Visit note: specialist maker of crop-protection equipment, selling through farm dealers

They want a battery-powered quadcopter that sprays crops, for vineyards, terraces and wet fields where a tractor can't go. One person brings it in a pick-up, fills it, flies, and moves on. They expect to sell 300 a year.

What it must do:
- Carry 10 kg of liquid, and hover fully loaded for 10 minutes.
- Hold thrust in reserve for gusts: at least 1.7 times the loaded weight.
- Empty the tank in 5 minutes or less, with the outermost nozzles at least 1.6 m apart.
- Weigh no more than 15.4 kg with its battery and no liquid.

Size:
- Ready to spray, it fits a 2.1 m square.
- For transport it fits 0.9 x 0.9 m and stands no higher than 0.95 m. Getting it from one state to the other takes no tools.

The battery is given. Their dealers already stock a 12-cell lithium pack: 44.4 V, 16 Ah, 220 x 160 x 80 mm, 4.2 kg. It is changed at every landing, in the field, without tools.

Treatment to expect:
- Hard landings, at up to three times the loaded weight.
- Knocks on the spray gear: 30 N downward on the outermost nozzle must do no harm.
- Spray mist, rain and dust, and a hose-down after work. Electronics must stay dry.
- Use from -10 to 40 °C.

Dealers do the repairs. A broken rotor arm has to be changed with hand tools.

## Design

**What the air asks for**

I start with weight, because it sets everything else. My parts add up to about 17.3 kg dry. That is an estimate until one is weighed, so I add 0.4 kg and size for 27.7 kg at take-off, or 272 N. That is 68 N per rotor.

Large rotors save power. In a 2.1 m square I could fit four of 1.0 m with 0.1 m between the tips. Their motors would sit 0.52 m beyond the arm hinges, though, and the folded arms would touch the ground at about 60 degrees and stick out past the 0.9 m transport limit. I take 820 mm rotors on a 990 mm square. Their discs cover 2.11 m², so the ideal hover power is 272^1.5 / √(2 x 1.225 x 2.11) = 1.97 kW. At 56 % overall efficiency that becomes 3.5 kW. Ten minutes use 583 Wh of the pack's 710.

Each motor then turns at about 2,700 rpm. With 875 W going in and 85 % coming out, it gives 2.6 N m; the frameless motor I buy is rated at 3, with a peak of 5. At 100 rpm/V, 5 N m takes 52 A, which an 80 A controller covers. Direct drive needs no gearbox.

**Arms that thrust holds shut**

The arms must fold by hand, yet not move in flight. If they folded upward, the pivot would be on top and thrust would pull the latch open. So they fold downward about a pivot at the lower edge. One rotor's full 130 N acts 444 mm from the pivot, which makes 58 N m. It presses the socket on the hinge block about 53 mm above the pivot, with 1.1 kN. The latch carries none of that, only the arm's weight. In a 3 g landing an arm of about 1.5 kg, with its weight some 0.42 m out, pulls on the hook with 300 N, and the 3 mm latch pin sees 21 MPa in double shear.

The latch is a sprung rocker that the arm's lug lifts as it closes. Opening it takes 28 N x 15 / 20 = 21 N of thumb on its tail. The arm hangs on it with 0.2 mm of play, which thrust takes up.

The fold stops at 75 degrees on a rubber buffer. At 90 the motor's rim would be 11 mm below the skids; at 75 the lowest corner clears the ground by 13 mm. The blades swing in along the arms.

The arm is a bought carbon tube, 32 x 1.2. At the socket's mouth the moment is 130 N x 382 mm = 50 N m, or 58 MPa. Slit sleeves clamp both ends, and a screw at each end keeps the motor upright. Blocks, sockets, latches and motor housings are milled from aluminium; at 1,200 of each a year they need no casting tools. That asks for inside corners a cutter can reach.

**A tank that is also structure**

Liquid is the largest single weight, so it hangs in the middle, under the body. The legs could bolt to the body and the tank hang free between them. I bolt them to the tank instead: on the ground the liquid's weight goes straight into the legs, and tank and frame come off the body together. The price is that the tank carries the landing.

At 300 a year I mould it rotationally from HDPE, with 3 mm walls and threaded metal inserts for the legs. Its outline has to be wide to reach legs and body bolts, and would hold too much. A drained hollow in its top brings it down to 11.4 litres, which leaves a 10 litre load less room to slosh. The filler stands out in front, clear of the body.

The landing frame is 6061 tube, 18 x 1.2 except for two 16 mm pump rails, bent, coped and welded. At three times the weight each leg takes 204 N. The foot is 69 mm outboard of the leg's top, so a cross rail sees 14 N m, or about 73 MPa at its vent hole.

**Spray gear**

Fixed booms would be too wide for transport, so each folds up beside the body. A snap clip catches it there, and on the way friction holds it: disc springs press the pivot's bushes with 1,000 N, and two faces at 4.5 mm radius with a friction of 0.2 give 1.8 N m against about 0.55 N m of boom weight. An upward knock simply folds the boom. Downward, its foot ring stops on the bracket.

Four bought nozzles with drip-stop valves pass about 0.59 l/min each at 3 bar. A bought diaphragm pump rated at 5 l/min and 3.5 bar feeds them, with a flow meter before it that also senses an empty tank. The thin hoses run inside the booms.

**Keeping the electronics dry**

The speed controllers are potted and sit under their motors, and the satellite receiver stands under the canopy. The power board and the control units go into a closed bay: two carbon plates 66 mm apart, routed phenolic walls set in sealant, and grommets where leads pass through walls and hinges. Aluminium plate of the same thickness would be laser-cut quickly and take pressed-in nuts, but weigh about 0.4 kg more. So the carbon is routed, and its six nuts are glued in.

The battery sits on top, under a vacuum-formed ASA canopy. Its tray is also the lid of the bay's hatch, with ten screws on a gasket. Changing the battery means turning one catch, tipping the canopy, pulling the plug and opening two belts. The bay stays shut.

Four motors at 52 A make about 210 A, so plug and board terminals are rated at 250 A. Each arm carries a supply pair and a signal lead, which pass the hinge in rounded bushes, with a bow of slack inside the body for the fold.

**Order of work**

The frame is welded first, then takes pump and meter. Body and tank are bolted together and set between the legs. Hoses follow, then the finished arms and booms. The arms' leads get their inner plugs only once they are through the hinge grommets. All leads are plugged in through the hatch, the tray shuts it, and battery, canopy and filler cap come last.

To change an arm, the dealer takes the lid off the motor housing, unplugs supply and signal at the speed controller, takes out the tube's screw at the socket, loosens the clamp there and draws the tube off over the leads. The bay stays shut. For a broken socket the pivot bolt comes out too. The supply plug is 16 mm wide and wouldn't pass a closed 14 mm bush, so the bush is slit: pushed out of the socket, it springs open and comes off the leads, and the socket is drawn off over the plugs.

**Against the brief**

- 10 kg of liquid: met, 11.4 litres to the brim.
- 10 minutes loaded: to be tested. By calculation it takes 82 % of the pack, but that rests on the assumed efficiency.
- Thrust reserve of 1.7: to be tested. At 44.4 V the motor reaches about 3,600 rpm at peak torque, which gives 68 x (3,600 / 2,700)² = 121 N, or 1.78 times. The full 130 N needs a fresh pack, and a sagging one gives less. If the pack can't hold enough voltage at 210 A, the stator needs a faster winding.
- Tank empty in 5 minutes: 4.2 at 3 bar. To be tested, as hoses cost pressure and the pump is only rated from 44 V up. A pack that falls below that in flight calls for a pump rated lower.
- Nozzles 1.6 m apart: met, 1.84 m.
- 15.4 kg dry: missed, at about 17.3 kg; with aluminium plates in the bay it would be 17.7. Can the buyer accept 1.9 kg too much? If not, where else to save it has to be worked out, and the model doesn't have that.
- 2.1 m square: met, 1.81 m over the rotors and 1.87 m over the level booms.
- Transport size: met, about 0.80 x 0.80 m and 0.83 m high. Latches, blades and booms all work by hand.
- Given battery, changed without tools: met.
- Hard landing: to be tested. The legs' flattened ends and the tank around its inserts are the places to watch. Their stress has to be worked out first, and that of the welds, beside which 6061 keeps only about half its strength.
- 30 N on the outer nozzle: to be tested. The boom tube sees about 70 MPa beside its inner hose slot, and the bracket may turn on its rail, as 21 N m is near what its clamp holds. It needs a screw through cap and rail, which the model doesn't have yet.
- Spray mist, rain, dust and hose-down: to be tested. The bay's seams are sealed. The battery socket is set in the same sealant, as its flange is narrower than its opening and would leave a gap of 0.2 mm open. At each hinge a web in the grommet fits the leads of 9 and 3 mm closely, where a plain 14 mm bore would leave 83 mm² open round them; this may make the fold stiffer. The leads pass 40 and 33 mm above the pivot, so over 75 degrees about 52 mm of the signal lead and 43 mm of the supply pair must still slide back as the arm opens; the test must show that none gets pinched in the hinge, which could stop a rotor; otherwise they need a guide there. The motor windings are open to the air and rely on their varnish. The canopy's foam seal is open for 132 mm at the nose; if water reaches the battery, its plug or the satellite receiver there, the gap needs a baffle.
- -10 to 40 °C: to be tested. In the heat, the speed controllers have only their housings to cool them; if they run too hot, the lids need fins. A cold pack gives less charge and voltage, so hover time and thrust must be measured at -10 °C too, and packs may have to be warmed before flight. In the cold, the steel rotor ring might slip if it were only pressed on its aluminium cap, which shrinks more. I calculate 6.6 N m of grip left at -10 °C for 5 N m. That is too little margin for a joint that keeps it flying, so the ring is glued to the cap as well. The glue covers about 2,100 mm² at a radius of 51.5 mm, and 5 N m puts only 0.05 MPa on it.
- Arm changed with hand tools: met, for tube, housing, motor and socket. With the socket's slit bush off the leads, the plug, 18 mm over its corners, passes the 20 mm hole.

One weakness comes with the type: if one of four rotors fails, the aircraft comes down. The flight controller then stops the other three. It also holds every flight to 6 m/s, to 10 m above the lowest ground in the field, and inside a boundary 30 m clear of people, the pilot included. A fall from 10 m takes 1.4 s and carries 9 m; half a second to react adds 3 m, and the satellite position may be 3 m out. I double these 15 m, because the aircraft may tip and gain speed before its rotors stop. Terraces can rise by more than 10 m. For them the limits are set to 40 m above the lowest ground, the strip kept clear included, and to 50 m clear of people: a fall from 40 m takes 2.9 s and carries 17 m, which with the same 6 m makes 23, or 46 doubled. A taller slope is flown in parts.

The release waits for three things:

1. The buyer's answer on weight.
2. The screw through each boom's rail cap and rail, and the stresses in the legs' ends, the tank and the welds.
3. Then the tests above.

design.py (build123d, millimetres) builds the pieces and their assembly, and ends with product, the parts list, where each made piece names the folder of its shop programs. Its other words: bodies: what moves as one, the first standing still; joins: how the copies of a body hold; joints: a tree, each at 0 in the pose drawn; stops: copies that meet at the end of a range; springs: their two ends; cables: drawn only; order: each copy with the way it comes from, and how far; show: about six seconds of the product at work; bends: pressed aside as the other moves; yearly: how many are made in a year; spec: the ratings, loads, sizes and flows of such a product; drives: what moves each axis; tools: tool points with their payload; balances: it walks, flies, swims or balances; tolerances: datums, sizes and fits that matter, by piece. Part 1 of 4:

FILE: design.py
"""Four-rotor crop sprayer for 10 kg of liquid: folding arms, folding blades and two folding spray booms.

The filler points to -x, the left side to -y.
"""
import functools
from bisect import bisect
from math import acos, asin, atan2, copysign, cos, degrees, hypot, pi, radians, sin, sqrt, tan

from build123d import *


# ---------------------------------------------------------------- fasteners
CLEAR = {3: 3.4, 4: 4.5, 5: 5.5, 6: 6.6}
PITCH = {3: 0.5, 4: 0.7, 5: 0.8, 6: 1.0}
CAP_HEAD = {3: (5.5, 3), 4: (7, 4), 5: (8.5, 5), 6: (10, 6)}  # ISO 4762: across, high
BUTTON_HEAD = {3: (5.7, 1.65), 4: (7.6, 2.2), 5: (9.5, 2.75), 6: (10.5, 3.3)}  # ISO 7380
SUNK_HEAD = {3: 6.72, 4: 8.96}  # ISO 10642
LOCK_NUT = {4: (7, 3.2, 5), 5: (8, 4.7, 6.2), 6: (10, 5.2, 7)}  # ISO 10511: flats, hexagon, overall
SHOULDER_SCREW = {6: (10, 4.5, 5, 9.5)}  # ISO 7379: head across and high, thread and its length
WASHER = {5: (5.3, 10, 1), 6: (6.4, 12, 1.6)}  # ISO 7089
WIDE_WASHER = (5.3, 15, 1.2)  # DIN 9021 M5
BOND_NUT = (4.2, 0.9, 9, 1.5)  # M3: shank across and long, flange across and high
DISC_SPRING = {"A 8": (4.2, 8, 0.4, 0.6), "A 12.5": (6.2, 12.5, 0.7, 1), "C 16": (8.2, 16, 0.4, 0.9)}  # DIN 2093: inside, outside, thick, free height
LEAD_IN = 0.4

# ---------------------------------------------------------------- body
TOP_Z, PLATE_T, BODY_GAP, DECK_T = 544, 1.5, 66, 1.2
ROOF_Z = TOP_Z - PLATE_T
DECK_Z = ROOF_Z - BODY_GAP
BODY_Z = DECK_Z - DECK_T
BODY_HALF, BODY_CORNER = 200, 247.5
WALL_AT, WALL_T, WALL_HALF = 196, 1.5, 152
TAB_AT, TAB_W = (-105, 105), 16
HATCH = (196, 136, 12)  # opening in the top plate, shut by the battery tray: long, wide, corner
RATING_PLATE, RATING_AT, RIVET_PITCH = (112, 57, 0.5), (93, 509), (98, 46)
GROMMET_X, GROMMET_Z, GROMMET_HOLE, OUTER_CABLE_D = {"meter": -105, "pump signal": -121, "pump": -42}, 488, 9, 5
ANTENNA_X, ANTENNA_OUT, ANTENNA_L, ANTENNA_D, ANTENNA_THREAD = -58, 15, 160, 10, (6.35, 0.706)  # RP-SMA bulkhead, 1/4-36
SPACER_D = 8

# ---------------------------------------------------------------- arms
ARM_ANGLES = {"front left": 225, "front right": 135, "rear right": 45, "rear left": 315}
CLOCKWISE = ("front left", "rear right")
MOTOR_R, ARM_Z = 700, 521
PIVOT_R, PIVOT_Z = 256, 486
FOLD = 75  # downward, until the motors hang beside the skids
TUBE_D, TUBE_WALL, TUBE_PLAY = 32, 1.2, 0.06
SLEEVE_R, SLEEVE_FLAT, SLEEVE_BEVEL, PIN_SEAT = 19.5, 18, 13.2, (7, 0.5)
BEVEL = ((SLEEVE_FLAT, sqrt(SLEEVE_R ** 2 - SLEEVE_FLAT ** 2)), (sqrt(SLEEVE_R ** 2 - SLEEVE_BEVEL ** 2), SLEEVE_BEVEL))  # a facet from the flat to the round
EAR_Y, EAR_R, EAR_H, EAR_L = 21, 3.5, 12, 10.5
SLIT, SLIT_SAW, SLIT_Y = 1.2, 40, 33  # width, saw, and the saw's path beside the sleeve
CABLE_BORE = 25
ARM_CABLE_D, SIGNAL_D = 9, 3
CABLE_BUSH, GROMMET_LIP = (14, 20), (2, 1.5)  # bore and hole at the hinge
LEAD_UP, GROMMET_WEB = (-2, 5), 2  # supply and signal lead, up from the tube's axis; thickness of the web that seals them at the hinge
CORNER_R, SMALL_CORNER_R = 3.2, 2.2  # inside corners, for cutters of 6 and 4

# hinge block and socket, about the pivot
AXIS_UP = ARM_Z - PIVOT_Z
FACE_X, FLANGE_T, FLANGE_HALF, FLANGE_WING_T = -8, 4, 30, 2.5
BLOCK_BACK, BLOCK_HALF, BLOCK_WALL, BLOCK_WEB = -62, 19, 6, 3
BLOCK_LOW, BLOCK_HIGH = DECK_Z - PIVOT_Z, ROOF_Z - PIVOT_Z
BLOCK_SCREWS = [(x, y) for x in (-54, -19) for y in (-13.5, 13.5)]
BLOCK_WAIST, WEB_HALF, FOOT_HOLE = (-48, -25, 10), 13, 14  # from, to and half width between the screws; half width of the rear web; hole in the foot
KNUCKLE_R, KNUCKLE_HALF, KNUCKLE_TOP, BEAK_T = 7, 14, 11, 4
BUFFER, BUFFER_X = (16, 2 * KNUCKLE_HALF, 8), 20  # the rubber that the folded arm hangs on
PIVOT_D, PIVOT_L, BUSH_D, BUSH_L, BUSH_FLANGE = 6, 45, 8, 8, (12, 1)
SOCKET_END, SOCKET_FLANGE, SOCKET_CEILING = 62, 5, 16
SOCKET_RELIEF, SOCKET_LAND = 1.2, (47.5, 50)  # the back face bears only above these heights
CHANNEL_STEP, CHANNEL_HALF, CHANNEL_RISE = (12, 31), 17, 1.5  # from where the channel is wider, and higher
CHEEK_IN, CHEEK_OUT, CHEEK_TOP = 15.2, 22, 22
CHEEK_RELIEF, RELIEF_DEPTH = [(2, 10), (10, 4), (34, 19), (2, 19)], 3
LUG_HALF, LUG_TOP, LUG_BEVEL = 12, 64.5, 0.4
SOCKET_EAR_X, SOCKET_SLIT_X, SOCKET_PIN_X = 55, 45, 28

# rocking latch, from the top plate under its pin
LATCH_X, LATCH_OPEN, LATCH_PLAY = -38, 14, 0.2  # the arm hangs on the latch, and thrust lifts it by the play
LATCH_REACH, LAND_X = FACE_X + SOCKET_FLANGE - LATCH_X, FACE_X + LATCH_PLAY
ARM_LIFT = round(degrees(LATCH_PLAY / BLOCK_HIGH), 1)
LATCH_BOSS_D, LATCH_BOSS_H, LATCH_PIN_D, LATCH_PIN_Z, TONGUE_HALF = 18, 6.5, 3, 3.3, 7
WING_TAIL, WING_T, WING_LOW, WING_TOP = 20, 5, 7, 21
HOOK_T, HOOK_TIP, HOOK_LOW, HOOK_RAMP = 11, 1.5, 0.5, 8
PEG_D, PEG_AT, PEG_L = 4, 15, 3
LATCH_SPRING, SPRING_SEAT = (0.8, 6, 7, 16.5), (6.5, 4)  # wire, outside, active coils, free length; its hole in the block
SPRING_FOOT = -PLATE_T - SPRING_SEAT[1]

# motor housing, about the motor's axis and the arm's
HOUSING_IN, HOUSING_OUT, HOUSING_HALF, HOUSING_CORNER, LOBE_R = -63, 49, 25, 6, 32
HOUSING_TOP, HOUSING_SPLIT, LID_H = 23, -15, 7
HOUSING_WALL, HOUSING_ROOF, HOUSING_POST, POCKET_R = 1.5, 2.5, 7, 5.5
SLEEVE_END, TUBE_STOP = -120, -65
SLEEVE_EAR_X, SLEEVE_SLIT_X, SLEEVE_PIN_X = -112, -100, -74
VENT_X, VENT_W, VENT_FLOOR = (-113, -101, -89), 4, 13
TAP_DEPTH = {"lid": 7, "post": 7, "shaft": 9}
LID_SCREWS = [(x, y) for x in (-57.5, 43.5) for y in (-19.5, 19.5)]
DRAIN_D, DRAIN_X = 2.5, -57
CONTROLLER, CONTROLLER_X, CONTROLLER_SOCKETS = (74, 36, 15), -15, (-15, 13, 10.2)  # the sockets on its top: their face, the signal's side, height
CONTROLLER_Z = HOUSING_SPLIT - LID_H + HOUSING_WALL
TUBE_FROM, TUBE_TO = PIVOT_R + FACE_X + SOCKET_FLANGE, MOTOR_R + TUBE_STOP

# ---------------------------------------------------------------- motor, from the housing's top
MOTOR_Z = ARM_Z + HOUSING_TOP
BASE_D, BASE_H, BASE_FOOT, BASE_CONE = 76, 8, 64, (2, 5)
PILOT_D, PILOT_H = 34, 2
BASE_GROOVE = (30.5, 6, 4)  # radius, width and depth
BASE_SCREW_R, BASE_HOLE_R, BASE_HOLE_D, LEAD_BUSH_BORE = 23, 24.5, 11, 8.4
COLUMN_D, SHOULDER_D, COLUMN_TOP, COLUMN_BORE = 34, 36, 43, 25
BEARING = (12, 28, 8)  # 6001-2RS
BEARING_Z = (-PILOT_H, COLUMN_TOP - BEARING[2])
PRELOAD_SPRING = (23, 27.6, 2)  # inside, outside and fitted height, under the upper bearing
SPACER_COLLAR, RETAINER_D, RETAINER_T = (24.4, 1.5), 16, 2
STATOR_D, STATOR_YOKE, STATOR_Z, STATOR_H, SLOTS = 97, (70, 63), 19, 16, 36
MAGNET_T, POLES = 2.5, 42
RING_D, RING_BORE, RING_Z, RING_H = 106, 103, 13, 29
RING_SKIRT = (104.4, 5)  # bore and height of the thin edge under the magnets
CAP_Z = RING_Z + RING_H
CAP_RIM, CAP_H, CAP_FLAT, CAP_SPIGOT = 9, 12, 56, CAP_Z - STATOR_Z - STATOR_H
CAP_INTERFERENCE = 0.1  # of the spigot in the ring
CAP_ROOM_D, CAP_CEILING, CAP_BOSS_D, CAP_BOSS_Z, CAP_NOSE_D = 100, 7.5, 37, 4, 16
CAP_VAULT = (80, 9)  # across and high, where the crown leaves room
CAP_VENTS, CAP_VENT_Z, CAP_VENT_H, CAP_VENT_DEPTH = 12, 3, 3, 4.2
SHAFT_HEAD, SHAFT_SHORT, SHAFT_HOLLOW = (16, 2), 0.3, (8, 42)
HUB_Z = CAP_Z + CAP_H

# ---------------------------------------------------------------- propeller, from the motor cap's top
PROP_R, BLADE_AT, BLADE_FOLD = 410, 41, 95
HUB_T, PAD_R, PAD_H, HUB_WAIST, HUB_SCREW_AT, HUB_BOSS = 5, 11, 14.4, 14, 10.5, (9, 9)
PAD_HOLLOW = (16, 6)
EYE_R, EYE_H, NECK_HALF, POST_D, POST_ALONG = 11.5, 7, 10.5, 7, 13
THRUST_T, BLADE_SPRING_H, BLADE_SLEEVE_D = 0.5, 0.6, 8  # the disc spring presses with 140 N at this height
STRAP_Z = PAD_H + BLADE_SPRING_H + EYE_H + 2 * THRUST_T
STRAP_T, STRAP_BOSS, STRAP_SINK, STRAP_SINK_D, STRAP_BEVEL = 4, 6, 2, 10.5, 1.2
BLADE_Z = STRAP_Z - THRUST_T - EYE_H / 2
POST_X = BLADE_AT + POST_ALONG * cos(radians(BLADE_FOLD)) - (NECK_HALF + POST_D / 2) * sin(radians(BLADE_FOLD))
POST_Y = POST_ALONG * sin(radians(BLADE_FOLD)) + (NECK_HALF + POST_D / 2) * cos(radians(BLADE_FOLD))
POSTS = [(a * POST_X, b * POST_Y) for a in (-1, 1) for b in (-1, 1)]
HUB_SCREWS = [(a * HUB_SCREW_AT, b * HUB_SCREW_AT) for a in (-1, 1) for b in (-1, 1)]
BLADE_L, BLADE_DROOP = PROP_R - BLADE_AT, 6
FOIL_POINTS = (0, 0.06, 0.16, 0.3, 0.45, 0.6, 0.75, 0.88, 1)  # shares of the chord
BLADE_ROWS = [  # from the pivot: leading edge, trailing edge, pitch angle, thickness, edge land, camber
    (2, NECK_HALF, -NECK_HALF, 0, EYE_H - 0.4, 6.3, 0),
    (19, NECK_HALF, -NECK_HALF, 0, EYE_H - 0.4, 6.1, 0),
    (36, 13, -19, 10, 6.2, 3, 0.5),
    (58, 17, -37, 18, 5, 1.1, 1.5),
    (85, 19, -48, 20, 4.4, 0.9, 2.2),
    (130, 18, -45, 15, 4.1, 0.9, 2.2),
    (190, 16, -38, 11.5, 3.6, 0.9, 1.8),
    (260, 13, -31, 9, 3, 0.9, 1.4),
    (325, 10, -24, 7.5, 2.4, 0.9, 1),
    (356, 8, -20, 7, 2, 0.9, 0.8),
    (BLADE_L, 7, -4, 7, 1.4, 0.9, 0.3),
]

# ---------------------------------------------------------------- canopy
CANOPY_T, SKIRT_Z, LIP_Z = 1.4, 550, 555
CANOPY_ROWS = [  # height; then in the plan: nose, front corner (x, y), half width, rear corner (x, y), tail
    (548, -206, -138, 127, 142, 138, 128, 169),
    (578, -203, -134, 122, 139, 137, 125, 167),
    (608, -198, -129, 115, 136, 136, 122, 165),
    (638, -185, -126, 103, 131, 135, 117, 163),
    (668, -150, -118, 83, 116, 132, 103, 158),
    (698, -94, -82, 60, 90, 126, 80, 148),
]
CANOPY_CORNERS = (18, 30)  # radii, front and rear
ROOF_LINE, ROOF_CROWN, CREASE_R = [(-230, 622), (-131, 670), (-38, 690), (59, 696), (200, 681)], 300, 8
LIP_W, LIP_R = 6, 2
NOSE_X, NOSE_LEAN = -203.5, 7  # flat for the hinge leaf, at the lip
NOSE_SCREWS = [(-10.5, 8), (10.5, 8), (0, 21)]  # across, and up from the lip
HINGE_X, HINGE_Z, HINGE_R, HINGE_W, HINGE_PIN, LEAF_W, CANOPY_OPEN = -206, 546, 3.5, 30, 4, 14, 100
HINGE_SCREWS, HINGE_FOOT, HINGE_THROAT, LEAF_T = [(-15, 526), (15, 526)], (40, 5, 520, 12), 5, 4
SEAL_W, SEAL_T, SEAL_FROM = 6, 8, 66
CATCH_X, CATCH_NOSE, CATCH_W, CATCH_T, CATCH_RAMP = 186, 16.5, 14, 4, 2.5
CATCH_SPRING_H, CATCH_STOP_D, CATCH_STOP_BACK = 0.45, 6, 5  # each of the two disc springs presses with 210 N at this height
CATCH_STOP = (CATCH_X - CATCH_STOP_BACK, (CATCH_W + CATCH_STOP_D) / 2)
CATCH_TURN = 360 - 2 * degrees(atan2(CATCH_STOP[1], CATCH_STOP_BACK))

# ---------------------------------------------------------------- battery and electronics
BATTERY, BATTERY_X = (220, 160, 80), 6
TRAY_T, TRAY_BEND, TRAY_PLAY, TRAY_LIPS = 1, 1.5, 1, ((100, 16), (170, 14))  # end and side lips: long and high
TRAY_HALF = [size / 2 + TRAY_PLAY - TRAY_BEND for size in BATTERY[:2]]  # of the flat floor
GASKET_T, GASKET_SQUEEZED, TRAY_PAD, TRAY_PAD_X, LIP_PAD = 1, 0.85, (16, 120, 4), 91, (90, 9, TRAY_PLAY)
TRAY_Z = TOP_Z + GASKET_SQUEEZED
TRAY_POSTS_AT = [(a * 104, b * 74) for a in (-1, 1) for b in (-1, 1)]  # these screws go into posts that tie both plates together
TRAY_NUTS_AT = [*[(a * 35, b * 74) for a in (-1, 1) for b in (-1, 1)], (-104, 0), (104, 0)]
TRAY_SCREWS = TRAY_POSTS_AT + TRAY_NUTS_AT
BELT_X, BELT_W, BELT_T, BELT_SLOT = (-62, 62), 25, 1.2, (27, TRAY_T + TRAY_PAD[2])
INLET_X, INLET, INLET_SCREW_Y, INLET_FLANGE, MAIN_CABLE_D = 146, (18, 42, 16), 28, 7, 8.5
BOARD, BOARD_X, BOARD_CORNER, BOARD_POST = (120, 100, 2), 35, 4, 9
BOARD_Z = DECK_Z + BOARD_POST
ARM_LEAD_Z = ROOF_Z - ARM_CABLE_D / 2 - 1  # where the arms' leads run level over their plugs
BOARD_SCREWS = [(a * 53, b * 43) for a in (-1, 1) for b in (-1, 1)]
ARM_SOCKETS = {name: (copysign(30, cos(radians(a))), copysign(36, sin(radians(a)))) for name, a in ARM_ANGLES.items()}
XT60, XT60_PINS, XT60_HOLE = (16, 8.2, 8), 7.2, 4.5
XT30, XT30_PINS, XT30_HOLE = (10.2, 5.2, 7), 5, 1.8
SMALL_SOCKETS = {"pump": (-48, -16), "power module": (-48, 16)}
TERMINAL, TERMINAL_PINS, TERMINAL_ROWS, TERMINAL_HOLE = (13, 13, 9), 2.54, 5, 1.5
TERMINAL_PIN = 1.13  # square, 1.6 over its corners, which alone bite into the copper of the plated hole
LUG = (2.5, 9.5, 26, 12)  # tongue thick, barrel across, long, eye across
TERMINALS = {"plus": (44, -14), "minus": (44, 14)}
PAD_T, PLUG_H, PLUG_DEPTH = 2, 14, 4
MR60, SIGNAL_PLUG = (22, 8.2, PLUG_H), (9, 4.5, 8)
MODULES = {  # size, place on the lower plate, and the sockets in its top, all under the hatch
    "Flight controller": ((46, 72, 18), (-62, 0), {"front left": (-14, -24), "receiver": (-14, 0), "front right": (-14, 24), "hub": (0, -24), "meter": (0, 0), "power": (0, 24),
                                                   "rear left": (14, -24), "radio": (14, 0), "rear right": (14, 24)}),
    "Power module": ((53, 34, 14), (-60, 66), {"out": (-2, -6)}),
    "Bus hub": ((65, 45, 16), (-60, -68), {"in": (-2, 8), "pump": (-20, 8)}),
    "Radio": ((60, 45, 20), (20, -80), {"out": (-20, 17)}),
}
RECEIVER, RECEIVER_X, RECEIVER_POST = (52, 14), -150, 80
RECEIVER_FEET = [(-17, 0), (9, -15), (12, 11)]  # uneven, so that the compass fits only with its arrow to the nose

# ---------------------------------------------------------------- tank, from the middle of its top: 11.4 litres to the brim, for a load of 10
FRAME_X, CUSHION_T, CUSHION_FREE, TANK_SLEEVE_D = -15, 5, 6, 8
TANK_Z = BODY_Z - CUSHION_T
TANK_X, TANK_Y, TANK_WALL = 187, 192, 3
TANK_R, NOTCH_R, TANK_COVE = 8, 5, 3  # edges, edges of notches and grooves, inside corners
RIM_H, SIDE_H, BILGE_H, SUMP_H = 24, 73, 130, 195
BILGE_IN, SUMP_HALF = 36, 40
TANK_CORNERS = (332, 360)  # x + y of the cut corners, front and rear
NOTCH_X, NOTCH_Y, RELIEF_H, RELIEF_SLOPE = 114, 157, 62, 24
NECK_X, NECK_D, NECK_H, NECK_RAMP = -290, 102, 78, (-250, 30)
MOUTH_D, MOUTH_H, MOUTH_BORE, MOUTH_HOLE, MOUTH_PITCH = 92, 30, 76, 80, 5
BOLT_SPREAD, BOLT_IN, BOLT_HOLE, BOLT_DRAFT, GROOVE_W = 67, 21, 10, 2, 18
TANK_BOLTS = [(a * (TANK_X - BOLT_IN), b * BOLT_SPREAD) for a in (-1, 1) for b in (-1, 1)] + [(a * BOLT_SPREAD, b * (TANK_Y - BOLT_IN)) for a in (-1, 1) for b in (-1, 1)]
FILLER_CAP_D, FILLER_CAP_H, FILLER_CAP_T, FILLER_SKIRT, FILLER_RIBS = 99, 34, 3, (108, 3), 12
THREAD_DEPTH, THREAD_CREST, THREAD_FLANK, THREAD_Z, THREAD_TURNS, THREAD_PLAY = 2.5, 1.5, 15, 11, 2, 0.5
CAP_THREAD_TIP, CAP_RELIEF, CAP_THREAD_END = 2.15, (3, 11), 22  # width of the groove's floor; depths under the cap's top
FLAT_SEAL_T, FLAT_SEAL_SQUEEZED, VENT_D, FILLER_DRAFT = 2, 1.6, 6, 0.25
CAP_SEAL_T, CAP_SEAL_SQUEEZED = 3, 2.1
INSERT_NECK, INSERT_BASE, INSERT_PROUD, INSERT_THREAD = (28, 14, 5.5), (32, 18, 6.5), 2.5, 8  # long, wide and deep
WELL, WELL_R, WELL_DRAFT = (290, 300, 100), (80, 40), 15  # a hollow in the top: its size, and the radii of its corners and its floor
WELL_DRAIN, WELL_DRAIN_X = (14, 18), -60  # a moulded tube from its floor through the sump
OUTLET_HOLE, BOSS_FLANGE, OUTLET_H = 28, (40, 3), 18

# ---------------------------------------------------------------- landing frame
FRAME_D, FRAME_WALL, PUMP_RAIL_D = 18, 1.2, 16
LEG_X, LEG_Y, LEG_TOP, KNEE_Z = 135, NOTCH_Y + INSERT_PROUD + FRAME_WALL, 444, 379
LEG_SPREAD, LEG_LEAN, BEND_R, ARCH_ANGLE, ARCH_R = 26, 10.5, 48, 7, 1650
LEG_FLAT, LEG_BOLT_Z, LEG_HOLE = 31, (437, 421), 7  # the wide holes take up the scatter of the moulding
WELD_VENT, RAIL_SLEEVE_D = 3, 7
UPPER_RAIL_Z, CROSS_RAIL_Z, LOWER_RAIL_Z, PUMP_RAIL_Y, COPE_SHORT = 316, 209, 134, 45, 3

# ---------------------------------------------------------------- booms, about the pivot: +y inboard, z along the tube
BOOM_D, BOOM_WALL, BOOM_FOOT, BOOM_TIP = 22, 1, -54, 692
BOOM_LEAN, BOOM_OFF, BOOM_PIVOT = 5, 21, (-34, -7)  # the pivot lies so far from the lower rail
BOOM_BOLT_L, BOOM_BUSH_L, BOOM_SPRING_H = 20, 5, 0.83  # two nested disc springs press with 1000 N at this height of each
BOOM_RING_R, BOOM_RING_H, FOOT_RING_Z, BOOM_LUG_W, BOOM_EAR = 14, 12, -48, 12, (12, 16.5, 21)
BRACKET_W, FORK_R, BRACKET_END, RAIL_SCREW_Y, RAIL_GAP, RAIL_CAP_T, HORN = 24, 7, 44, 15.5, 1, 4, (4, 6, 14)
FORK_HALF, FORK_PLAY, FORK_DEEP, FORK_FLARE = BOOM_LUG_W / 2 + BUSH_FLANGE[1], 0.2, FORK_R + 5, (0.8, 2)  # the play lies on the side of the bolt's head
FORK_X = (-FORK_HALF - FORK_PLAY, FORK_HALF)
FORK_MOUTH = [(x, BOOM_PIVOT[0] - FORK_R + deep) for x, deep in ((FORK_X[0] - FORK_FLARE[0], 0), (FORK_X[1] + FORK_FLARE[0], 0), (FORK_X[1], FORK_FLARE[1]), (FORK_X[0], FORK_FLARE[1]))]
RAIL_SCREWS = [(a * BRACKET_W / 4, b * RAIL_SCREW_Y) for a in (-1, 1) for b in (-1, 1)]
NOZZLE_Z, HOSE_SLOT_Z, HOSE_SLOT = (81, 679), (165, 590), (30, 8)
CLIP_H, CLIP_JAW, CLIP_MOUTH, CLIP_EYE = 10, 1.5, 20, 19
CLIP_ARM_T, CLIP_POST, CLIP_SCREW_X = 2.5, 12, 9
TIE_X, TIE, TIE_BUNDLE = (-150, -92), (4.5, 1), (8.5, 5.5)  # cable ties on the left upper rail: wide and thick; height and radius of what they hold
LINK_AT, LINK_WAY, LINK = (-82, -206, 446), (4, 0, -3), (12, 36)  # the plug in the pump's signal lead

# ---------------------------------------------------------------- spray circuit
PUMP, PUMP_X, PUMP_PORT = (123, 76, 52), 120, (-38, 31)  # the ports lie so far along and up
PUMP_PLATE, PUMP_PLATE_X = (150, 106, 1.5), 100
PUMP_Z = CROSS_RAIL_Z + PUMP_RAIL_D / 2 + PUMP_PLATE[2]
PUMP_FEET = [(x, y) for x in (-15, 35) for y in (-31, 31)]
PLATE_BOLT_X = (32, 168)
METER_AT, METER_D, METER_H, METER_PORT = (-200, -PUMP_RAIL_Y), 48, 24, (14, 34)
TEE_AT, TEE_ARM = (15, 38, 185), 19
UNION_AT, UNION_HALF = (TEE_AT[0], -36, TEE_AT[2]), 15
WYE_AT, WYE_SLOPE, WYE_L, WYE_HALF = (8, 135, 118), 46, 40, 6.5
SUCTION_D, FEED_D, BRANCH_D, HOSE_GRIP, RELEASE_H = 12, 8, 6, 12, 3  # push-in fittings for metric tube

ON_FLOOR = (Align.CENTER, Align.CENTER, Align.MIN)
HANGING = (Align.CENTER, Align.CENTER, Align.MAX)


def leg_at(z):
    """The middle of a leg at height z, from the middle of the frame."""
    down = (KNEE_Z - z) / cos(radians(LEG_LEAN))
    return Vector(LEG_X + down * tan(radians(LEG_SPREAD)), LEG_Y + down * sin(radians(LEG_LEAN)), z)


LEG_WAY = (leg_at(0) - leg_at(KNEE_Z)).normalized()
BOOM_AT = Pos(0, -leg_at(LOWER_RAIL_Z).Y + BOOM_PIVOT[0], LOWER_RAIL_Z + BOOM_PIVOT[1]) * Rot(-BOOM_LEAN, 0, 0)
CLIP_RAIL = (BOOM_AT.inverse() * Pos(0, -leg_at(UPPER_RAIL_Z).Y, UPPER_RAIL_Z)).position  # the upper rail, as the boom has it


# ================================================================ features used throughout
def rod(d, start, end, mode=Mode.ADD):
    """A round bar, or with Mode.SUBTRACT a hole, between two points."""
    start, end = Vector(start), Vector(end)
    return add(Solid.make_cylinder(d / 2, (end - start).length, Plane(start, z_dir=end - start)), mode=mode)


def bore(d, start, end):
    return rod(d, start, end, Mode.SUBTRACT)


def lead_in(d, mouth, inward, size=LEAD_IN):
    """The chamfer at the mouth of a hole."""
    return add(Solid.make_cone(d / 2 + size, d / 2 - 0.1, size + 0.1, Plane(mouth, z_dir=inward)), mode=Mode.SUBTRACT)


def tapped(d, mouth, inward, depth):
    """A blind tapped hole: the thread, and three pitches of the drilled hole beyond it."""
    mouth, inward, core = Vector(mouth), Vector(inward), d - PITCH[d]
    end = mouth + inward * (depth + 3 * PITCH[d])
    bore(d, mouth, mouth + inward * depth)
    bore(core, mouth, end)
    add(Solid.make_cone(core / 2, 0, core / 2 / tan(radians(70)), Plane(end, z_dir=inward)), mode=Mode.SUBTRACT)


def block(xs, ys, zs, mode=Mode.ADD):
    """A box between the limits given on each axis."""
    return add(Solid.make_box(xs[1] - xs[0], ys[1] - ys[0], zs[1] - zs[0], Plane((xs[0], ys[0], zs[0]))), mode=mode)


def outline(points):
    """A face from its corners, in either order."""
    area = sum(a[0] * b[1] - b[0] * a[1] for a, b in zip(points, [*points[1:], points[0]]))
    return Face(Wire.make_polygon(points if area > 0 else points[::-1]))


def turned(profile, mode=Mode.ADD):
    """A body of revolution about z from corners (radius, height)."""
    return revolve(Plane.XZ * outline(profile), Axis.Z, mode=mode)


def corners_near(sketch, *places):
    """The corners of a sketch that lie nearest to the places given."""
    return [sketch.vertices().sort_by_distance(Vector(place))[0] for place in places]


def around(radius, count, first=0):
    return [(radius * cos(radians(first + 360 * k / count)), radius * sin(radians(first + 360 * k / count))) for k in range(count)]


def make_ring(inside, outside, high):
    """A washer, spacer, sleeve or tube standing on z = 0."""
    with BuildPart() as ring:
        Cylinder(outside / 2, high, align=ON_FLOOR)
        Hole(inside / 2)
    return ring.part


# ================================================================ standard parts
def make_screw(head, d, length):
    with BuildPart() as screw:
        shank = [(0, -length), (0.38 * d, -length), (d / 2, 0.12 * d - length)]
        if head == "cap":
            across, high = CAP_HEAD[d]
            turned([*shank, (d / 2, 0), (across / 2, 0), (across / 2, 0.9 * high), (0.45 * across, high), (0, high)])
        elif head == "button":
            across, high = BUTTON_HEAD[d]
            turned([*shank, (d / 2, 0), (across / 2, 0), (across / 2, 0.15 * high), (0.45 * across, 0.4 * high), (0.2 * across + 0.3, high), (0, high)])
        else:
            across, high = SUNK_HEAD[d], 0
            turned([*shank, (d / 2, (d - across) / 2), (across / 2, 0), (0, 0)])
        with BuildSketch(Plane.XY.offset(high)):
            RegularPolygon(d * (0.42 if head == "cap" else 0.31), 6, major_radius=False)
        extrude(amount=-d * (0.55 if head == "cap" else 0.33), mode=Mode.SUBTRACT)
    return screw.part


def make_shoulder_screw(d, length):
    across, high, core, tip = SHOULDER_SCREW[d]
    with BuildPart() as screw:
        rod(core, (0, 0, -length), (0, 0, -length - tip))
        turned([(0, -length), (d / 2 - 0.01, -length), (d / 2 - 0.01, 0), (across / 2, 0), (across / 2, 0.9 * high), (0.45 * across, high), (0, high)])
        with BuildSketch(Plane.XY.offset(high)):
            RegularPolygon(d / 4, 6, major_radius=False)
        extrude(amount=-0.55 * high, mode=Mode.SUBTRACT)
    return screw.part


def make_lock_nut(d):
    flats, hexagon, high = LOCK_NUT[d]
    with BuildPart() as nut:
        with BuildSketch():
            RegularPolygon(flats / 2, 6, major_radius=False)
        extrude(amount=hexagon)
        turned([(0, hexagon), (0.47 * flats, hexagon), (0.4 * flats, high), (0, high)])
        Hole(d / 2)
    return nut.part


def make_rivet(d=3, grip=WALL_T + RATING_PLATE[2]):
    with BuildPart() as rivet:
        head = [(d / 2, 0), (2.6, 0), (2.2, 0.9), (1.2, 1.6), (0, 1.8)]
        turned([*head, *[(r, -grip - z) for r, z in head[::-1]]])
    return rivet.part


def make_bearing_ring(outer):
    inside, outside, wide = BEARING
    return make_ring(17.3, outside, wide) if outer else make_ring(inside, 17.1, wide)


def make_pivot_bush(long):
    with BuildPart() as bush:
        Cylinder(BUSH_D / 2, long, align=HANGING)
        Cylinder(BUSH_FLANGE[0] / 2, BUSH_FLANGE[1], align=ON_FLOOR)
        Hole(PIVOT_D / 2 + 0.02)
    return bush.part


def make_disc_spring(size, high):
    """As it sits, squeezed to that height; its wide edge stands on z = 0."""
    inside, outside, thick, _ = DISC_SPRING[size]
    inside, outside, land = inside / 2, outside / 2, 0.3
    with BuildPart() as spring:
        turned([(inside, high - thick), (inside + land, high - thick), (outside - land, 0), (outside, 0), (outside, thick), (outside - land, thick), (inside + land, high), (inside, high)])
    return spring.part


def make_bond_nut():
    """From the face of the plate that it is glued to."""
    shank, long, body, high = BOND_NUT
    with BuildPart() as nut:
        Cylinder(shank / 2, long, align=HANGING)
        Cylinder(body / 2, high, align=ON_FLOOR)
        Hole(1.5)
    return nut.part


def make_grommet(inside, hole, wall, barb=GROMMET_LIP[0]):
    """From the middle of the wall. barb: how wide the lip is that goes through the hole."""
    inside, neck, lip, half, face = inside / 2, hole / 2, hole / 2 + GROMMET_LIP[0], wall / 2, wall / 2 + GROMMET_LIP[1]
    with BuildPart() as grommet:
        turned([(inside, -face), (neck - 0.2, -face), (neck + barb, -half - 0.5), (neck + barb, -half), (neck, -half), (neck, half), (lip, half), (lip, face), (inside, face)])
        fillet([e for e in grommet.edges().filter_by(GeomType.CIRCLE) if e.radius < inside + 0.1], inside / 4)
    return grommet.part


def make_cable_bush():
    """From the face that its flange lies on. Both mouths are rounded for the leads that slide in it, and the slit lets it off them."""
    inside, outside = (d / 2 for d in CABLE_BUSH)
    with BuildPart() as bush:
        Cylinder(outside, SOCKET_FLANGE - SOCKET_RELIEF, align=HANGING)
        Cylinder(outside + GROMMET_LIP[0], GROMMET_LIP[1], align=ON_FLOOR)
        Hole(inside)
        fillet([e for e in bush.edges().filter_by(GeomType.CIRCLE) if e.radius < inside + 0.1], 2.4)
        block((-SLIT / 2, SLIT / 2), (0, outside + GROMMET_LIP[0] + 1), (-SOCKET_FLANGE, SOCKET_FLANGE), Mode.SUBTRACT)
    return bush.part


def make_hinge_grommet():
    """From the middle of the wall, with x up. Its web fits both of the arm's leads closely."""
    with BuildPart() as grommet:
        add(make_grommet(*CABLE_BUSH, FLANGE_T, 0.7))
        Cylinder(CABLE_BUSH[0] / 2 + 0.5, GROMMET_WEB)
        for d, up in zip((ARM_CABLE_D, SIGNAL_D), LEAD_UP):
            bore(d, (up, 0, -GROMMET_WEB), (up, 0, GROMMET_WEB))
    return grommet.part


# ================================================================ arm hinge
def folded(along, up):
    """Where a place on the socket lies when the arm is folded."""
    return tuple(Vector(along, up).rotate(Axis.Z, -FOLD))[:2]


def make_hinge_block():
    """Stands between the body plates. The socket swings on its knuckle, and the latch rocks in the slotted boss on its top."""
    tip, pad, plate = BUFFER_X + BUFFER[0] / 2, SOCKET_CEILING - BUFFER[2], BLOCK_HIGH + PLATE_T
    with BuildPart() as part:
        block((BLOCK_BACK, FACE_X), (-BLOCK_HALF, BLOCK_HALF), (BLOCK_LOW, BLOCK_HIGH))
        block((FACE_X - FLANGE_WING_T, FACE_X), (-FLANGE_HALF, FLANGE_HALF), (BLOCK_LOW, BLOCK_HIGH))
        with BuildSketch(Plane.XZ) as knuckle:  # with the beak that the folded arm's buffer bears on
            throat = (FACE_X / 2, BLOCK_LOW)
            add(outline([(FACE_X, BLOCK_LOW), throat, folded(tip, pad - BEAK_T), folded(tip, pad), folded(-5, pad), (-2, KNUCKLE_TOP), (FACE_X, KNUCKLE_TOP)]))
            fillet(corners_near(knuckle, throat), POCKET_R)
        extrude(amount=KNUCKLE_HALF, both=True)
        back, front = BLOCK_BACK + BLOCK_WEB, FACE_X - FLANGE_T
        with BuildSketch(Plane.XZ):
            with Locations(((back + front) / 2, (BLOCK_LOW + BLOCK_HIGH) / 2)):
                RectangleRounded(front - back, BODY_GAP - 2 * BLOCK_WALL, POCKET_R)
        extrude(amount=BLOCK_HALF, both=True, mode=Mode.SUBTRACT)
        for side in (-1, 1):
            block(BLOCK_WAIST[:2], sorted((side * BLOCK_WAIST[2], side * BLOCK_HALF)), (BLOCK_LOW, BLOCK_HIGH), Mode.SUBTRACT)
            block((BLOCK_BACK, back), sorted((side * WEB_HALF, side * BLOCK_HALF)), (BLOCK_LOW + BLOCK_WALL + POCKET_R, BLOCK_HIGH - BLOCK_WALL - POCKET_R), Mode.SUBTRACT)
        bore(FOOT_HOLE, *[(sum(BLOCK_WAIST[:2]) / 2, 0, BLOCK_LOW + z) for z in (0, BLOCK_WALL)])
        bore(CABLE_BUSH[1], (BLOCK_BACK, 0, AXIS_UP), (FACE_X, 0, AXIS_UP))
        lead_in(CABLE_BUSH[1], (FACE_X, 0, AXIS_UP), (-1, 0, 0))
        bore(BUSH_D, (0, -KNUCKLE_HALF, 0), (0, KNUCKLE_HALF, 0))
        for side in (-1, 1):
            lead_in(BUSH_D, (0, side * KNUCKLE_HALF, 0), (0, -side, 0))
        for x, y in BLOCK_SCREWS:
            bore(4, (x, y, BLOCK_LOW), (x, y, BLOCK_LOW + BLOCK_WALL + POCKET_R))
            bore(4, (x, y, BLOCK_HIGH), (x, y, BLOCK_HIGH - BLOCK_WALL - POCKET_R))
        rod(LATCH_BOSS_D, (LATCH_X, 0, BLOCK_HIGH), (LATCH_X, 0, plate + LATCH_BOSS_H))
        block((LATCH_X - LATCH_BOSS_D, LATCH_X + LATCH_BOSS_D), (-WING_T / 2 - 0.1, WING_T / 2 + 0.1), (plate, plate + LATCH_BOSS_H), Mode.SUBTRACT)
        bore(LATCH_PIN_D, *[(LATCH_X, side * LATCH_BOSS_D, plate + LATCH_PIN_Z) for side in (-1, 1)])
        bore(SPRING_SEAT[0], (LATCH_X - PEG_AT, 0, BLOCK_HIGH), (LATCH_X - PEG_AT, 0, plate + SPRING_FOOT))
    return part.part


def clamp_sleeve(z, start, mouth, ear_x):
    """The round sleeve of a tube clamp, with a bevelled flat and an ear on each side."""
    with BuildSketch(Plane.YZ.offset(start)) as section:
        with Locations((0, z)):
            Circle(SLEEVE_R)
            side = [*BEVEL, (BEVEL[1][0], SLEEVE_R + 1)]
            side = [*[(y, -up) for y, up in side[::-1]], *side]
            add(outline([*side, *[(-y, -up) for y, up in side]]), mode=Mode.INTERSECT)
    extrude(section.sketch, mouth - start)
    with BuildSketch(Plane.XY.offset(z)) as ears:
        with Locations((ear_x, 0)):
            RectangleRounded(EAR_L, 2 * (EAR_Y + EAR_R), EAR_R)
    extrude(ears.sketch, EAR_H / 2, both=True)


def clamp_bore(z, stop, mouth, ear_x, slit_x, pin_x):
    """The clamp's bore for the carbon tube, its two sawn slits, the clamp screws and the screw that clocks the tube."""
    way = copysign(1, mouth - stop)
    bore(TUBE_D + TUBE_PLAY, (stop, 0, z), (mouth, 0, z))
    lead_in(TUBE_D + TUBE_PLAY, (mouth, 0, z), (-way, 0, 0))
    with BuildSketch(Plane.XY.offset(z)) as saw:
        with Locations(*[(slit_x + way * SLIT_SAW / 2, side * SLIT_Y) for side in (-1, 1)]):
            SlotCenterToCenter(SLIT_SAW, SLIT_SAW)
    extrude(saw.sketch, SLIT / 2, both=True, mode=Mode.SUBTRACT)
    for side in (-1, 1):
        bore(CLEAR[3], (ear_x, side * EAR_Y, z), (ear_x, side * EAR_Y, z + EAR_H / 2))
        bore(3, (ear_x, side * EAR_Y, z), (ear_x, side * EAR_Y, z - EAR_H / 2))
    bore(3, (pin_x, 0, z), (pin_x, 0, z + SLEEVE_R))
    bore(PIN_SEAT[0], (pin_x, 0, z + SLEEVE_R - PIN_SEAT[1]), (pin_x, 0, z + SLEEVE_R + 1))


def make_arm_socket():
    """Thrust presses the top of its flange on the block; the latch hooks over its lug and carries the arm's weight."""
    slope, root, back = radians(90 - FOLD), FACE_X + SOCKET_FLANGE, FACE_X + SOCKET_RELIEF
    with BuildPart() as part:
        clamp_sleeve(AXIS_UP, root, SOCKET_END, SOCKET_EAR_X)
        block((root, SOCKET_END), (-SLEEVE_FLAT, SLEEVE_FLAT), (SOCKET_CEILING, AXIS_UP))
        with BuildSketch(Plane.XZ) as side_view:
            Circle(KNUCKLE_R)
            heel, step = (KNUCKLE_R * sin(slope), -KNUCKLE_R * cos(slope)), (back, SOCKET_LAND[0])
            toe = (SOCKET_END, heel[1] + (SOCKET_END - heel[0]) * tan(slope))
            add(outline([heel, toe, (SOCKET_END, CHEEK_TOP), (root, CHEEK_TOP), (root, AXIS_UP + SLEEVE_R),
                (LAND_X, AXIS_UP + SLEEVE_R), (LAND_X, SOCKET_LAND[1]), step, (back, sqrt(KNUCKLE_R ** 2 - back ** 2))]))
            fillet(corners_near(side_view, (root, CHEEK_TOP)), CORNER_R)
            fillet(corners_near(side_view, step), POCKET_R)
        extrude(amount=CHEEK_OUT, both=True)
        with BuildSketch(Plane.XZ):
            add(outline([(LAND_X, SOCKET_LAND[1]), (root, SOCKET_LAND[1]), (root, BLOCK_HIGH + PLATE_T + LATCH_PIN_Z), (root - LUG_BEVEL, LUG_TOP), (LAND_X, LUG_TOP)]))
        extrude(amount=LUG_HALF, both=True)
        block((FACE_X, SOCKET_END), (-CHEEK_IN, CHEEK_IN), (-KNUCKLE_R, SOCKET_CEILING), Mode.SUBTRACT)
        for start, rise in zip(CHANNEL_STEP, (0, CHANNEL_RISE)):
            with BuildSketch(Plane.XY.offset(-KNUCKLE_R)):
                with Locations((SOCKET_END, 0)):
                    RectangleRounded(2 * (SOCKET_END - start), 2 * CHANNEL_HALF, POCKET_R)
            extrude(amount=KNUCKLE_R + SOCKET_CEILING + rise, mode=Mode.SUBTRACT)
        for side in (-1, 1):
            with BuildSketch(Plane.XZ.offset(side * (CHEEK_OUT - RELIEF_DEPTH))) as relief:
                add(outline(CHEEK_RELIEF))
                fillet(relief.vertices(), CORNER_R)
            extrude(amount=side * RELIEF_DEPTH, mode=Mode.SUBTRACT)
        clamp_bore(AXIS_UP, root, SOCKET_END, SOCKET_EAR_X, SOCKET_SLIT_X, SOCKET_PIN_X)
        bore(CABLE_BUSH[1], (FACE_X, 0, AXIS_UP), (root, 0, AXIS_UP))
        bore(PIVOT_D + 0.1, (0, -CHEEK_OUT, 0), (0, CHEEK_OUT, 0))
    return part.part


def make_latch():
    """A thumb on its tail lifts the hook. The arm's lug lifts it by its ramp, and the spring drops it behind the lug.

    The lug pulls level with the pin, and so doesn't lift it. Toe and heel of the tongue stop on the floor of the block's slot.
    """
    tilt, end = radians(LATCH_OPEN), LATCH_REACH + HOOK_T
    heel = LATCH_PIN_Z + (TONGUE_HALF * sin(tilt) - LATCH_PIN_Z) / cos(tilt)
    with BuildPart() as part:
        with BuildSketch(Plane.XZ):
            add(outline([(-WING_TAIL, WING_LOW), (-TONGUE_HALF, WING_LOW), (-TONGUE_HALF, heel), (TONGUE_HALF, 0), (TONGUE_HALF, WING_LOW), (LATCH_REACH, WING_LOW), (LATCH_REACH, HOOK_LOW),
                         (LATCH_REACH + HOOK_TIP, HOOK_LOW), (end, HOOK_LOW + HOOK_RAMP), (end, WING_TOP), (-WING_TAIL, WING_TOP)]))
            with Locations((LATCH_REACH - SMALL_CORNER_R, WING_LOW)):
                Circle(SMALL_CORNER_R, mode=Mode.SUBTRACT)  # clears the lug's edge
            with Locations((0, LATCH_PIN_Z)):
                Circle(LATCH_PIN_D / 2 + 0.05, mode=Mode.SUBTRACT)
        extrude(amount=WING_T / 2, both=True)
        rod(PEG_D, (-PEG_AT, 0, WING_LOW - PEG_L), (-PEG_AT, 0, WING_LOW))
    return part.part


def make_latch_spring():
    """Presses with 15 N when the latch is shut, and 28 N when it is open."""
    wire, outside, *_ = LATCH_SPRING
    return make_ring(outside - 2 * wire, outside, WING_LOW - SPRING_FOOT)


def make_arm_tube():
    with BuildPart() as tube:
        rod(TUBE_D, (0, 0, 0), (TUBE_TO - TUBE_FROM, 0, 0))
        bore(TUBE_D - 2 * TUBE_WALL, (0, 0, 0), (TUBE_TO - TUBE_FROM, 0, 0))
        for r in (PIVOT_R + SOCKET_PIN_X, MOTOR_R + SLEEVE_PIN_X):
            bore(3.2, (r - TUBE_FROM, 0, 0), (r - TUBE_FROM, 0, TUBE_D))
    return tube.part


# ================================================================ motor housing
def housing_plan():
    with BuildSketch(mode=Mode.PRIVATE) as plan:
        with Locations(((HOUSING_IN + HOUSING_OUT) / 2, 0)):
            Rectangle(HOUSING_OUT - HOUSING_IN, 2 * HOUSING_HALF)
        fillet(plan.vertices().group_by(Axis.X)[-1], HOUSING_CORNER)
        fillet(plan.vertices().group_by(Axis.X)[0], HOUSING_CORNER / 2)
        Circle(LOBE_R)
        fillet([v for v in plan.vertices() if abs(hypot(v.X, v.Y) - LOBE_R) < 0.01 and abs(v.Y) > 1], 2 * HOUSING_CORNER)
    return plan.sketch


def housing_room():
    """The controller's room, which leaves a post in each corner for the lid's screws."""
    long, wide = HOUSING_OUT - HOUSING_IN - 2 * HOUSING_WALL, 2 * (HOUSING_HALF - HOUSING_WALL)
    with BuildSketch(mode=Mode.PRIVATE) as room:
        with Locations(((HOUSING_IN + HOUSING_OUT) / 2, 0)):
            RectangleRounded(long - 2 * HOUSING_POST, wide, POCKET_R)
            RectangleRounded(long, wide - 2 * HOUSING_POST, POCKET_R)
        Circle(LOBE_R - HOUSING_WALL)
    return room.sketch


def make_motor_housing():
    with BuildPart() as part:
        extrude(Plane.XY.offset(HOUSING_SPLIT) * housing_plan(), HOUSING_TOP - HOUSING_SPLIT)
        clamp_sleeve(0, HOUSING_IN, SLEEVE_END, SLEEVE_EAR_X)
        extrude(Plane.XY.offset(HOUSING_SPLIT) * housing_room(), HOUSING_TOP - HOUSING_ROOF - HOUSING_SPLIT, mode=Mode.SUBTRACT)
        clamp_bore(0, TUBE_STOP, SLEEVE_END, SLEEVE_EAR_X, SLEEVE_SLIT_X, SLEEVE_PIN_X)
        bore(CABLE_BORE, (TUBE_STOP, 0, 0), (HOUSING_IN + 2 * HOUSING_WALL, 0, 0))
        for x in VENT_X:
            for heights in ((VENT_FLOOR, SLEEVE_R), (-SLEEVE_R, -VENT_FLOOR)):
                block((x - VENT_W / 2, x + VENT_W / 2), (-SLEEVE_R, SLEEVE_R), heights, Mode.SUBTRACT)
        with Locations((0, 0, HOUSING_TOP)):
            Hole(PILOT_D / 2, HOUSING_ROOF)
            with Locations(*around(BASE_SCREW_R, 4, 45)):
                Hole(CLEAR[4] / 2, HOUSING_ROOF)
            with Locations((-BASE_HOLE_R, 0)):
                Hole(BASE_HOLE_D / 2, HOUSING_ROOF)  # phase leads
        lead_in(PILOT_D, (0, 0, HOUSING_TOP), (0, 0, -1))
        for x, y in LID_SCREWS:
            tapped(3, (x, y, HOUSING_SPLIT), (0, 0, 1), TAP_DEPTH["lid"])
    return part.part


def make_housing_lid():
    """Carries the speed controller, and is its heat sink."""
    with BuildPart() as part:
        extrude(housing_plan(), -LID_H)
        extrude(housing_room(), HOUSING_WALL - LID_H, mode=Mode.SUBTRACT)
        block((HOUSING_IN - 1, HOUSING_IN + 0.3), (-HOUSING_HALF, HOUSING_HALF), (-LID_H, 0), Mode.SUBTRACT)  # clears the sleeve
        bore(DRAIN_D, (DRAIN_X, 0, 0), (DRAIN_X, 0, -LID_H))
        for x, y in LID_SCREWS:
            bore(CLEAR[3], (x, y, 0), (x, y, -LID_H))
            lead_in(CLEAR[3], (x, y, -LID_H), (0, 0, 1), (SUNK_HEAD[3] - CLEAR[3]) / 2)
    return part.part


# ================================================================ motor
def make_motor_base():
    """The lower bearing is pressed in, N7, and takes the thrust. The upper one slides in its seat, H7, on a wave spring."""
    seat, slide, wide, pilot, column = BEARING[1] / 2 - 0.01, BEARING[1] / 2 + 0.005, BEARING[2], PILOT_D / 2 - 0.025, COLUMN_D / 2 - 0.025
    low, high = BEARING_Z[0], BEARING_Z[1] - PRELOAD_SPRING[2]
    with BuildPart() as part:
        turned([
            (seat + LEAD_IN, low), (pilot - LEAD_IN, low), (pilot, low + LEAD_IN), (pilot, 0), (BASE_FOOT / 2, 0), (BASE_FOOT / 2, BASE_CONE[0]),
            (BASE_D / 2, BASE_CONE[1]), (BASE_D / 2, BASE_H), (SHOULDER_D / 2, BASE_H), (SHOULDER_D / 2, STATOR_Z), (column, STATOR_Z),
            (column, COLUMN_TOP - LEAD_IN), (column - LEAD_IN, COLUMN_TOP), (slide + LEAD_IN, COLUMN_TOP), (slide, COLUMN_TOP - LEAD_IN), (slide, high),
            (COLUMN_BORE / 2, high), (COLUMN_BORE / 2, low + wide), (seat, low + wide), (seat, low + LEAD_IN)])
        for places, d in ((around(BASE_SCREW_R, 4, 45), 4), (around(BASE_HOLE_R, 4), BASE_HOLE_D)):
            for x, y in places:
                bore(d, (x, y, 0), (x, y, BASE_H))
        middle, across, deep = BASE_GROOVE
        add(Pos(0, 0, BASE_H - deep) * make_ring(2 * middle - across, 2 * middle + across, deep), mode=Mode.SUBTRACT)
    return part.part


def make_stator_core():
    """The laminated stack of a frameless motor on its aluminium spider."""
    with BuildPart() as part:
        with BuildSketch():
            Circle(STATOR_YOKE[0] / 2)
            with PolarLocations((STATOR_D + STATOR_YOKE[1]) / 4, SLOTS):
                Rectangle((STATOR_D - STATOR_YOKE[1]) / 2 - 1, 3)
            with PolarLocations(STATOR_D / 2 - 0.8, SLOTS):
                Rectangle(1.4, 6.5)
        extrude(amount=STATOR_H)
        turned([(COLUMN_D / 2 + 3, 3), (STATOR_YOKE[1] / 2, 3), (STATOR_YOKE[1] / 2, STATOR_H), (COLUMN_D / 2 + 3, STATOR_H)], Mode.SUBTRACT)
        Hole(COLUMN_D / 2)
    return part.part

def make_stator_winding(inner=35.5, outer=46.5, head=3.5):
    with BuildPart() as part:
        with BuildSketch(Plane.XY.offset(-head)):
            with PolarLocations((inner + outer) / 2, SLOTS):
                Rectangle(outer - inner, 5.8)
        extrude(amount=STATOR_H + 2 * head)
        with BuildSketch():
            with PolarLocations((inner + outer) / 2, SLOTS):
                Rectangle(outer - inner + 1, 3)
        extrude(amount=STATOR_H, mode=Mode.SUBTRACT)
        turned([(BASE_HOLE_R - 4, -2), (inner + 1, -2), (inner + 1, -1), (BASE_HOLE_R - 4, -1)])  # ring that joins the coils to the phase leads
    return part.part


def make_magnet_ring():
    with BuildPart() as part:
        with BuildSketch():
            Circle(RING_BORE / 2 - 0.03)
            Circle(RING_BORE / 2 - MAGNET_T, mode=Mode.SUBTRACT)
            with PolarLocations(RING_BORE / 2 - MAGNET_T, POLES):
                Rectangle(2 * MAGNET_T - 1.5, 1.2, mode=Mode.SUBTRACT)
        extrude(amount=STATOR_H)
    return part.part


def make_rotor_ring():
    """The steel return path behind the magnets."""
    inside, outside, skirt = RING_BORE / 2, RING_D / 2, RING_SKIRT[0] / 2
    with BuildPart() as part:
        turned([(skirt, 0), (outside - LEAD_IN, 0), (outside, LEAD_IN), (outside, RING_H), (inside, RING_H), (inside, STATOR_Z - RING_Z), (skirt, RING_SKIRT[1])])
    return part.part


def make_motor_cap():
    """Top of the bell. The ring is pressed and glued on its spigot, and the magnets stop on the spigot's end.

    The slots in its rim fling air out, and so draw it up through the windings.
    """
    spigot, shaft, nose = (RING_BORE + CAP_INTERFERENCE) / 2, BEARING[0] / 2, COLUMN_TOP - CAP_Z
    with BuildPart() as part:
        turned([
            (shaft, nose), (CAP_NOSE_D / 2, nose), (CAP_NOSE_D / 2, CAP_BOSS_Z), (CAP_BOSS_D / 2, CAP_BOSS_Z), (CAP_BOSS_D / 2, CAP_VAULT[1]),
            (CAP_VAULT[0] / 2, CAP_VAULT[1]), (CAP_VAULT[0] / 2, CAP_CEILING), (CAP_ROOM_D / 2, CAP_CEILING),
            (CAP_ROOM_D / 2, -CAP_SPIGOT), (spigot - LEAD_IN, -CAP_SPIGOT), (spigot, LEAD_IN - CAP_SPIGOT), (spigot, 0), (RING_D / 2, 0), (RING_D / 2, CAP_RIM - 1),
            (RING_D / 2 - 1, CAP_RIM), (CAP_FLAT / 2, CAP_H), (shaft + LEAD_IN, CAP_H), (shaft, CAP_H - LEAD_IN)])
        with BuildSketch(Plane.XY.offset(CAP_VENT_Z)):
            with PolarLocations((RING_D + SLIT_SAW) / 2 - CAP_VENT_DEPTH, CAP_VENTS):
                Circle(SLIT_SAW / 2)
        extrude(amount=CAP_VENT_H, mode=Mode.SUBTRACT)
        for x, y in HUB_SCREWS:
            bore(4, (x, y, CAP_BOSS_Z), (x, y, CAP_H))
    return part.part


def make_motor_shaft():
    """Hangs by its head in the cap. The retainer at its foot passes the thrust to the lower bearing."""
    foot, grip = BEARING_Z[0] + SHAFT_SHORT - HUB_Z, COLUMN_TOP - HUB_Z
    journal, press, head = BEARING[0] / 2, BEARING[0] / 2 + 0.015, SHAFT_HEAD[0] / 2 - 0.025
    with BuildPart() as part:
        turned([(0, foot), (journal - LEAD_IN, foot), (journal, foot + LEAD_IN), (journal, grip), (press, grip), (press, 0), (head, 0),
                (head, SHAFT_HEAD[1] - LEAD_IN), (head - LEAD_IN, SHAFT_HEAD[1]), (0, SHAFT_HEAD[1])])
        tapped(4, (0, 0, foot), (0, 0, 1), TAP_DEPTH["shaft"])
        with Locations((0, 0, SHAFT_HEAD[1])):
            Hole(SHAFT_HOLLOW[0] / 2, SHAFT_HOLLOW[1])
    return part.part


def make_shaft_plug():
    """Keeps the spray out of the hollow shaft."""
    with BuildPart() as part:
        Cylinder(SHAFT_HOLLOW[0] / 2 + 0.2, 6, align=HANGING)
        Cylinder(SHAFT_HOLLOW[0] / 2 + 1.5, 1, align=ON_FLOOR)
    return part.part


def make_retainer():
    return make_ring(CLEAR[4], RETAINER_D, RETAINER_T)


def make_bearing_spacer():
    """Its collar keeps it in the middle of the base's bore until the shaft is in."""
    long, inside, outside, (collar, thick) = BEARING_Z[1] - BEARING_Z[0] - BEARING[2], BEARING[0] / 2 + 0.1, 7.5, SPACER_COLLAR
    with BuildPart() as part:
        turned([(inside, 0), (outside, 0), (outside, long * 3 / 4 - thick), (collar / 2, long * 3 / 4 - thick), (collar / 2, long * 3 / 4), (outside, long * 3 / 4), (outside, long),
                (inside + LEAD_IN, long), (inside, long - LEAD_IN)])
    return part.part


def controller_sockets():
    """The floors of the speed controller's sockets, each with its plug's size."""
    face, side, high = CONTROLLER_SOCKETS
    face, level = face + PLUG_DEPTH, CONTROLLER[2] + high / 2
    return {"supply": (Plane((face, 0, level), (0, 1, 0), (-1, 0, 0)), (*XT60[:2], PLUG_H)), "signal": (Plane((face, side, level), (0, 0, 1), (-1, 0, 0)), SIGNAL_PLUG),
            "phases": (Plane((CONTROLLER[0] / 2 - PLUG_DEPTH, 0, CONTROLLER[2] / 2), (0, 1, 0), (1, 0, 0)), MR60)}


def make_controller():
    face, _, high = CONTROLLER_SOCKETS
    with BuildPart() as part:
        add(make_box(CONTROLLER, 6))
        block((face, face + 10), (-10, CONTROLLER[1] / 2), (CONTROLLER[2], CONTROLLER[2] + high))
        for floor, size in controller_sockets().values():
            add(floor * make_keyed_body(size), mode=Mode.SUBTRACT)
    return part.part


# ================================================================ propeller
def hub_plan(waist):
    """The outline of hub and strap: drawn round the pads and the posts, and waisted in the middle."""
    ear = POST_D / 2 + 1
    way = atan2(POST_Y, POST_X - BLADE_AT) - acos((PAD_R - ear) / hypot(POST_X - BLADE_AT, POST_Y))
    quarter = [(BLADE_AT + PAD_R * cos(way), PAD_R * sin(way)), (POST_X + ear * cos(way), POST_Y + ear * sin(way)), (POST_X, POST_Y + ear)]
    half = [*[(x, -y) for x, y in quarter[::-1]], *quarter]
    with BuildSketch(mode=Mode.PRIVATE) as plan:
        add(outline([*half, *[(-x, -y) for x, y in half]]))
        with Locations((-BLADE_AT, 0), (BLADE_AT, 0)):
            Circle(PAD_R)
        with Locations(*POSTS):
            Circle(ear)
        with Locations((0, waist + 30), (0, -waist - 30)):
            Circle(30, mode=Mode.SUBTRACT)
    return plan.sketch
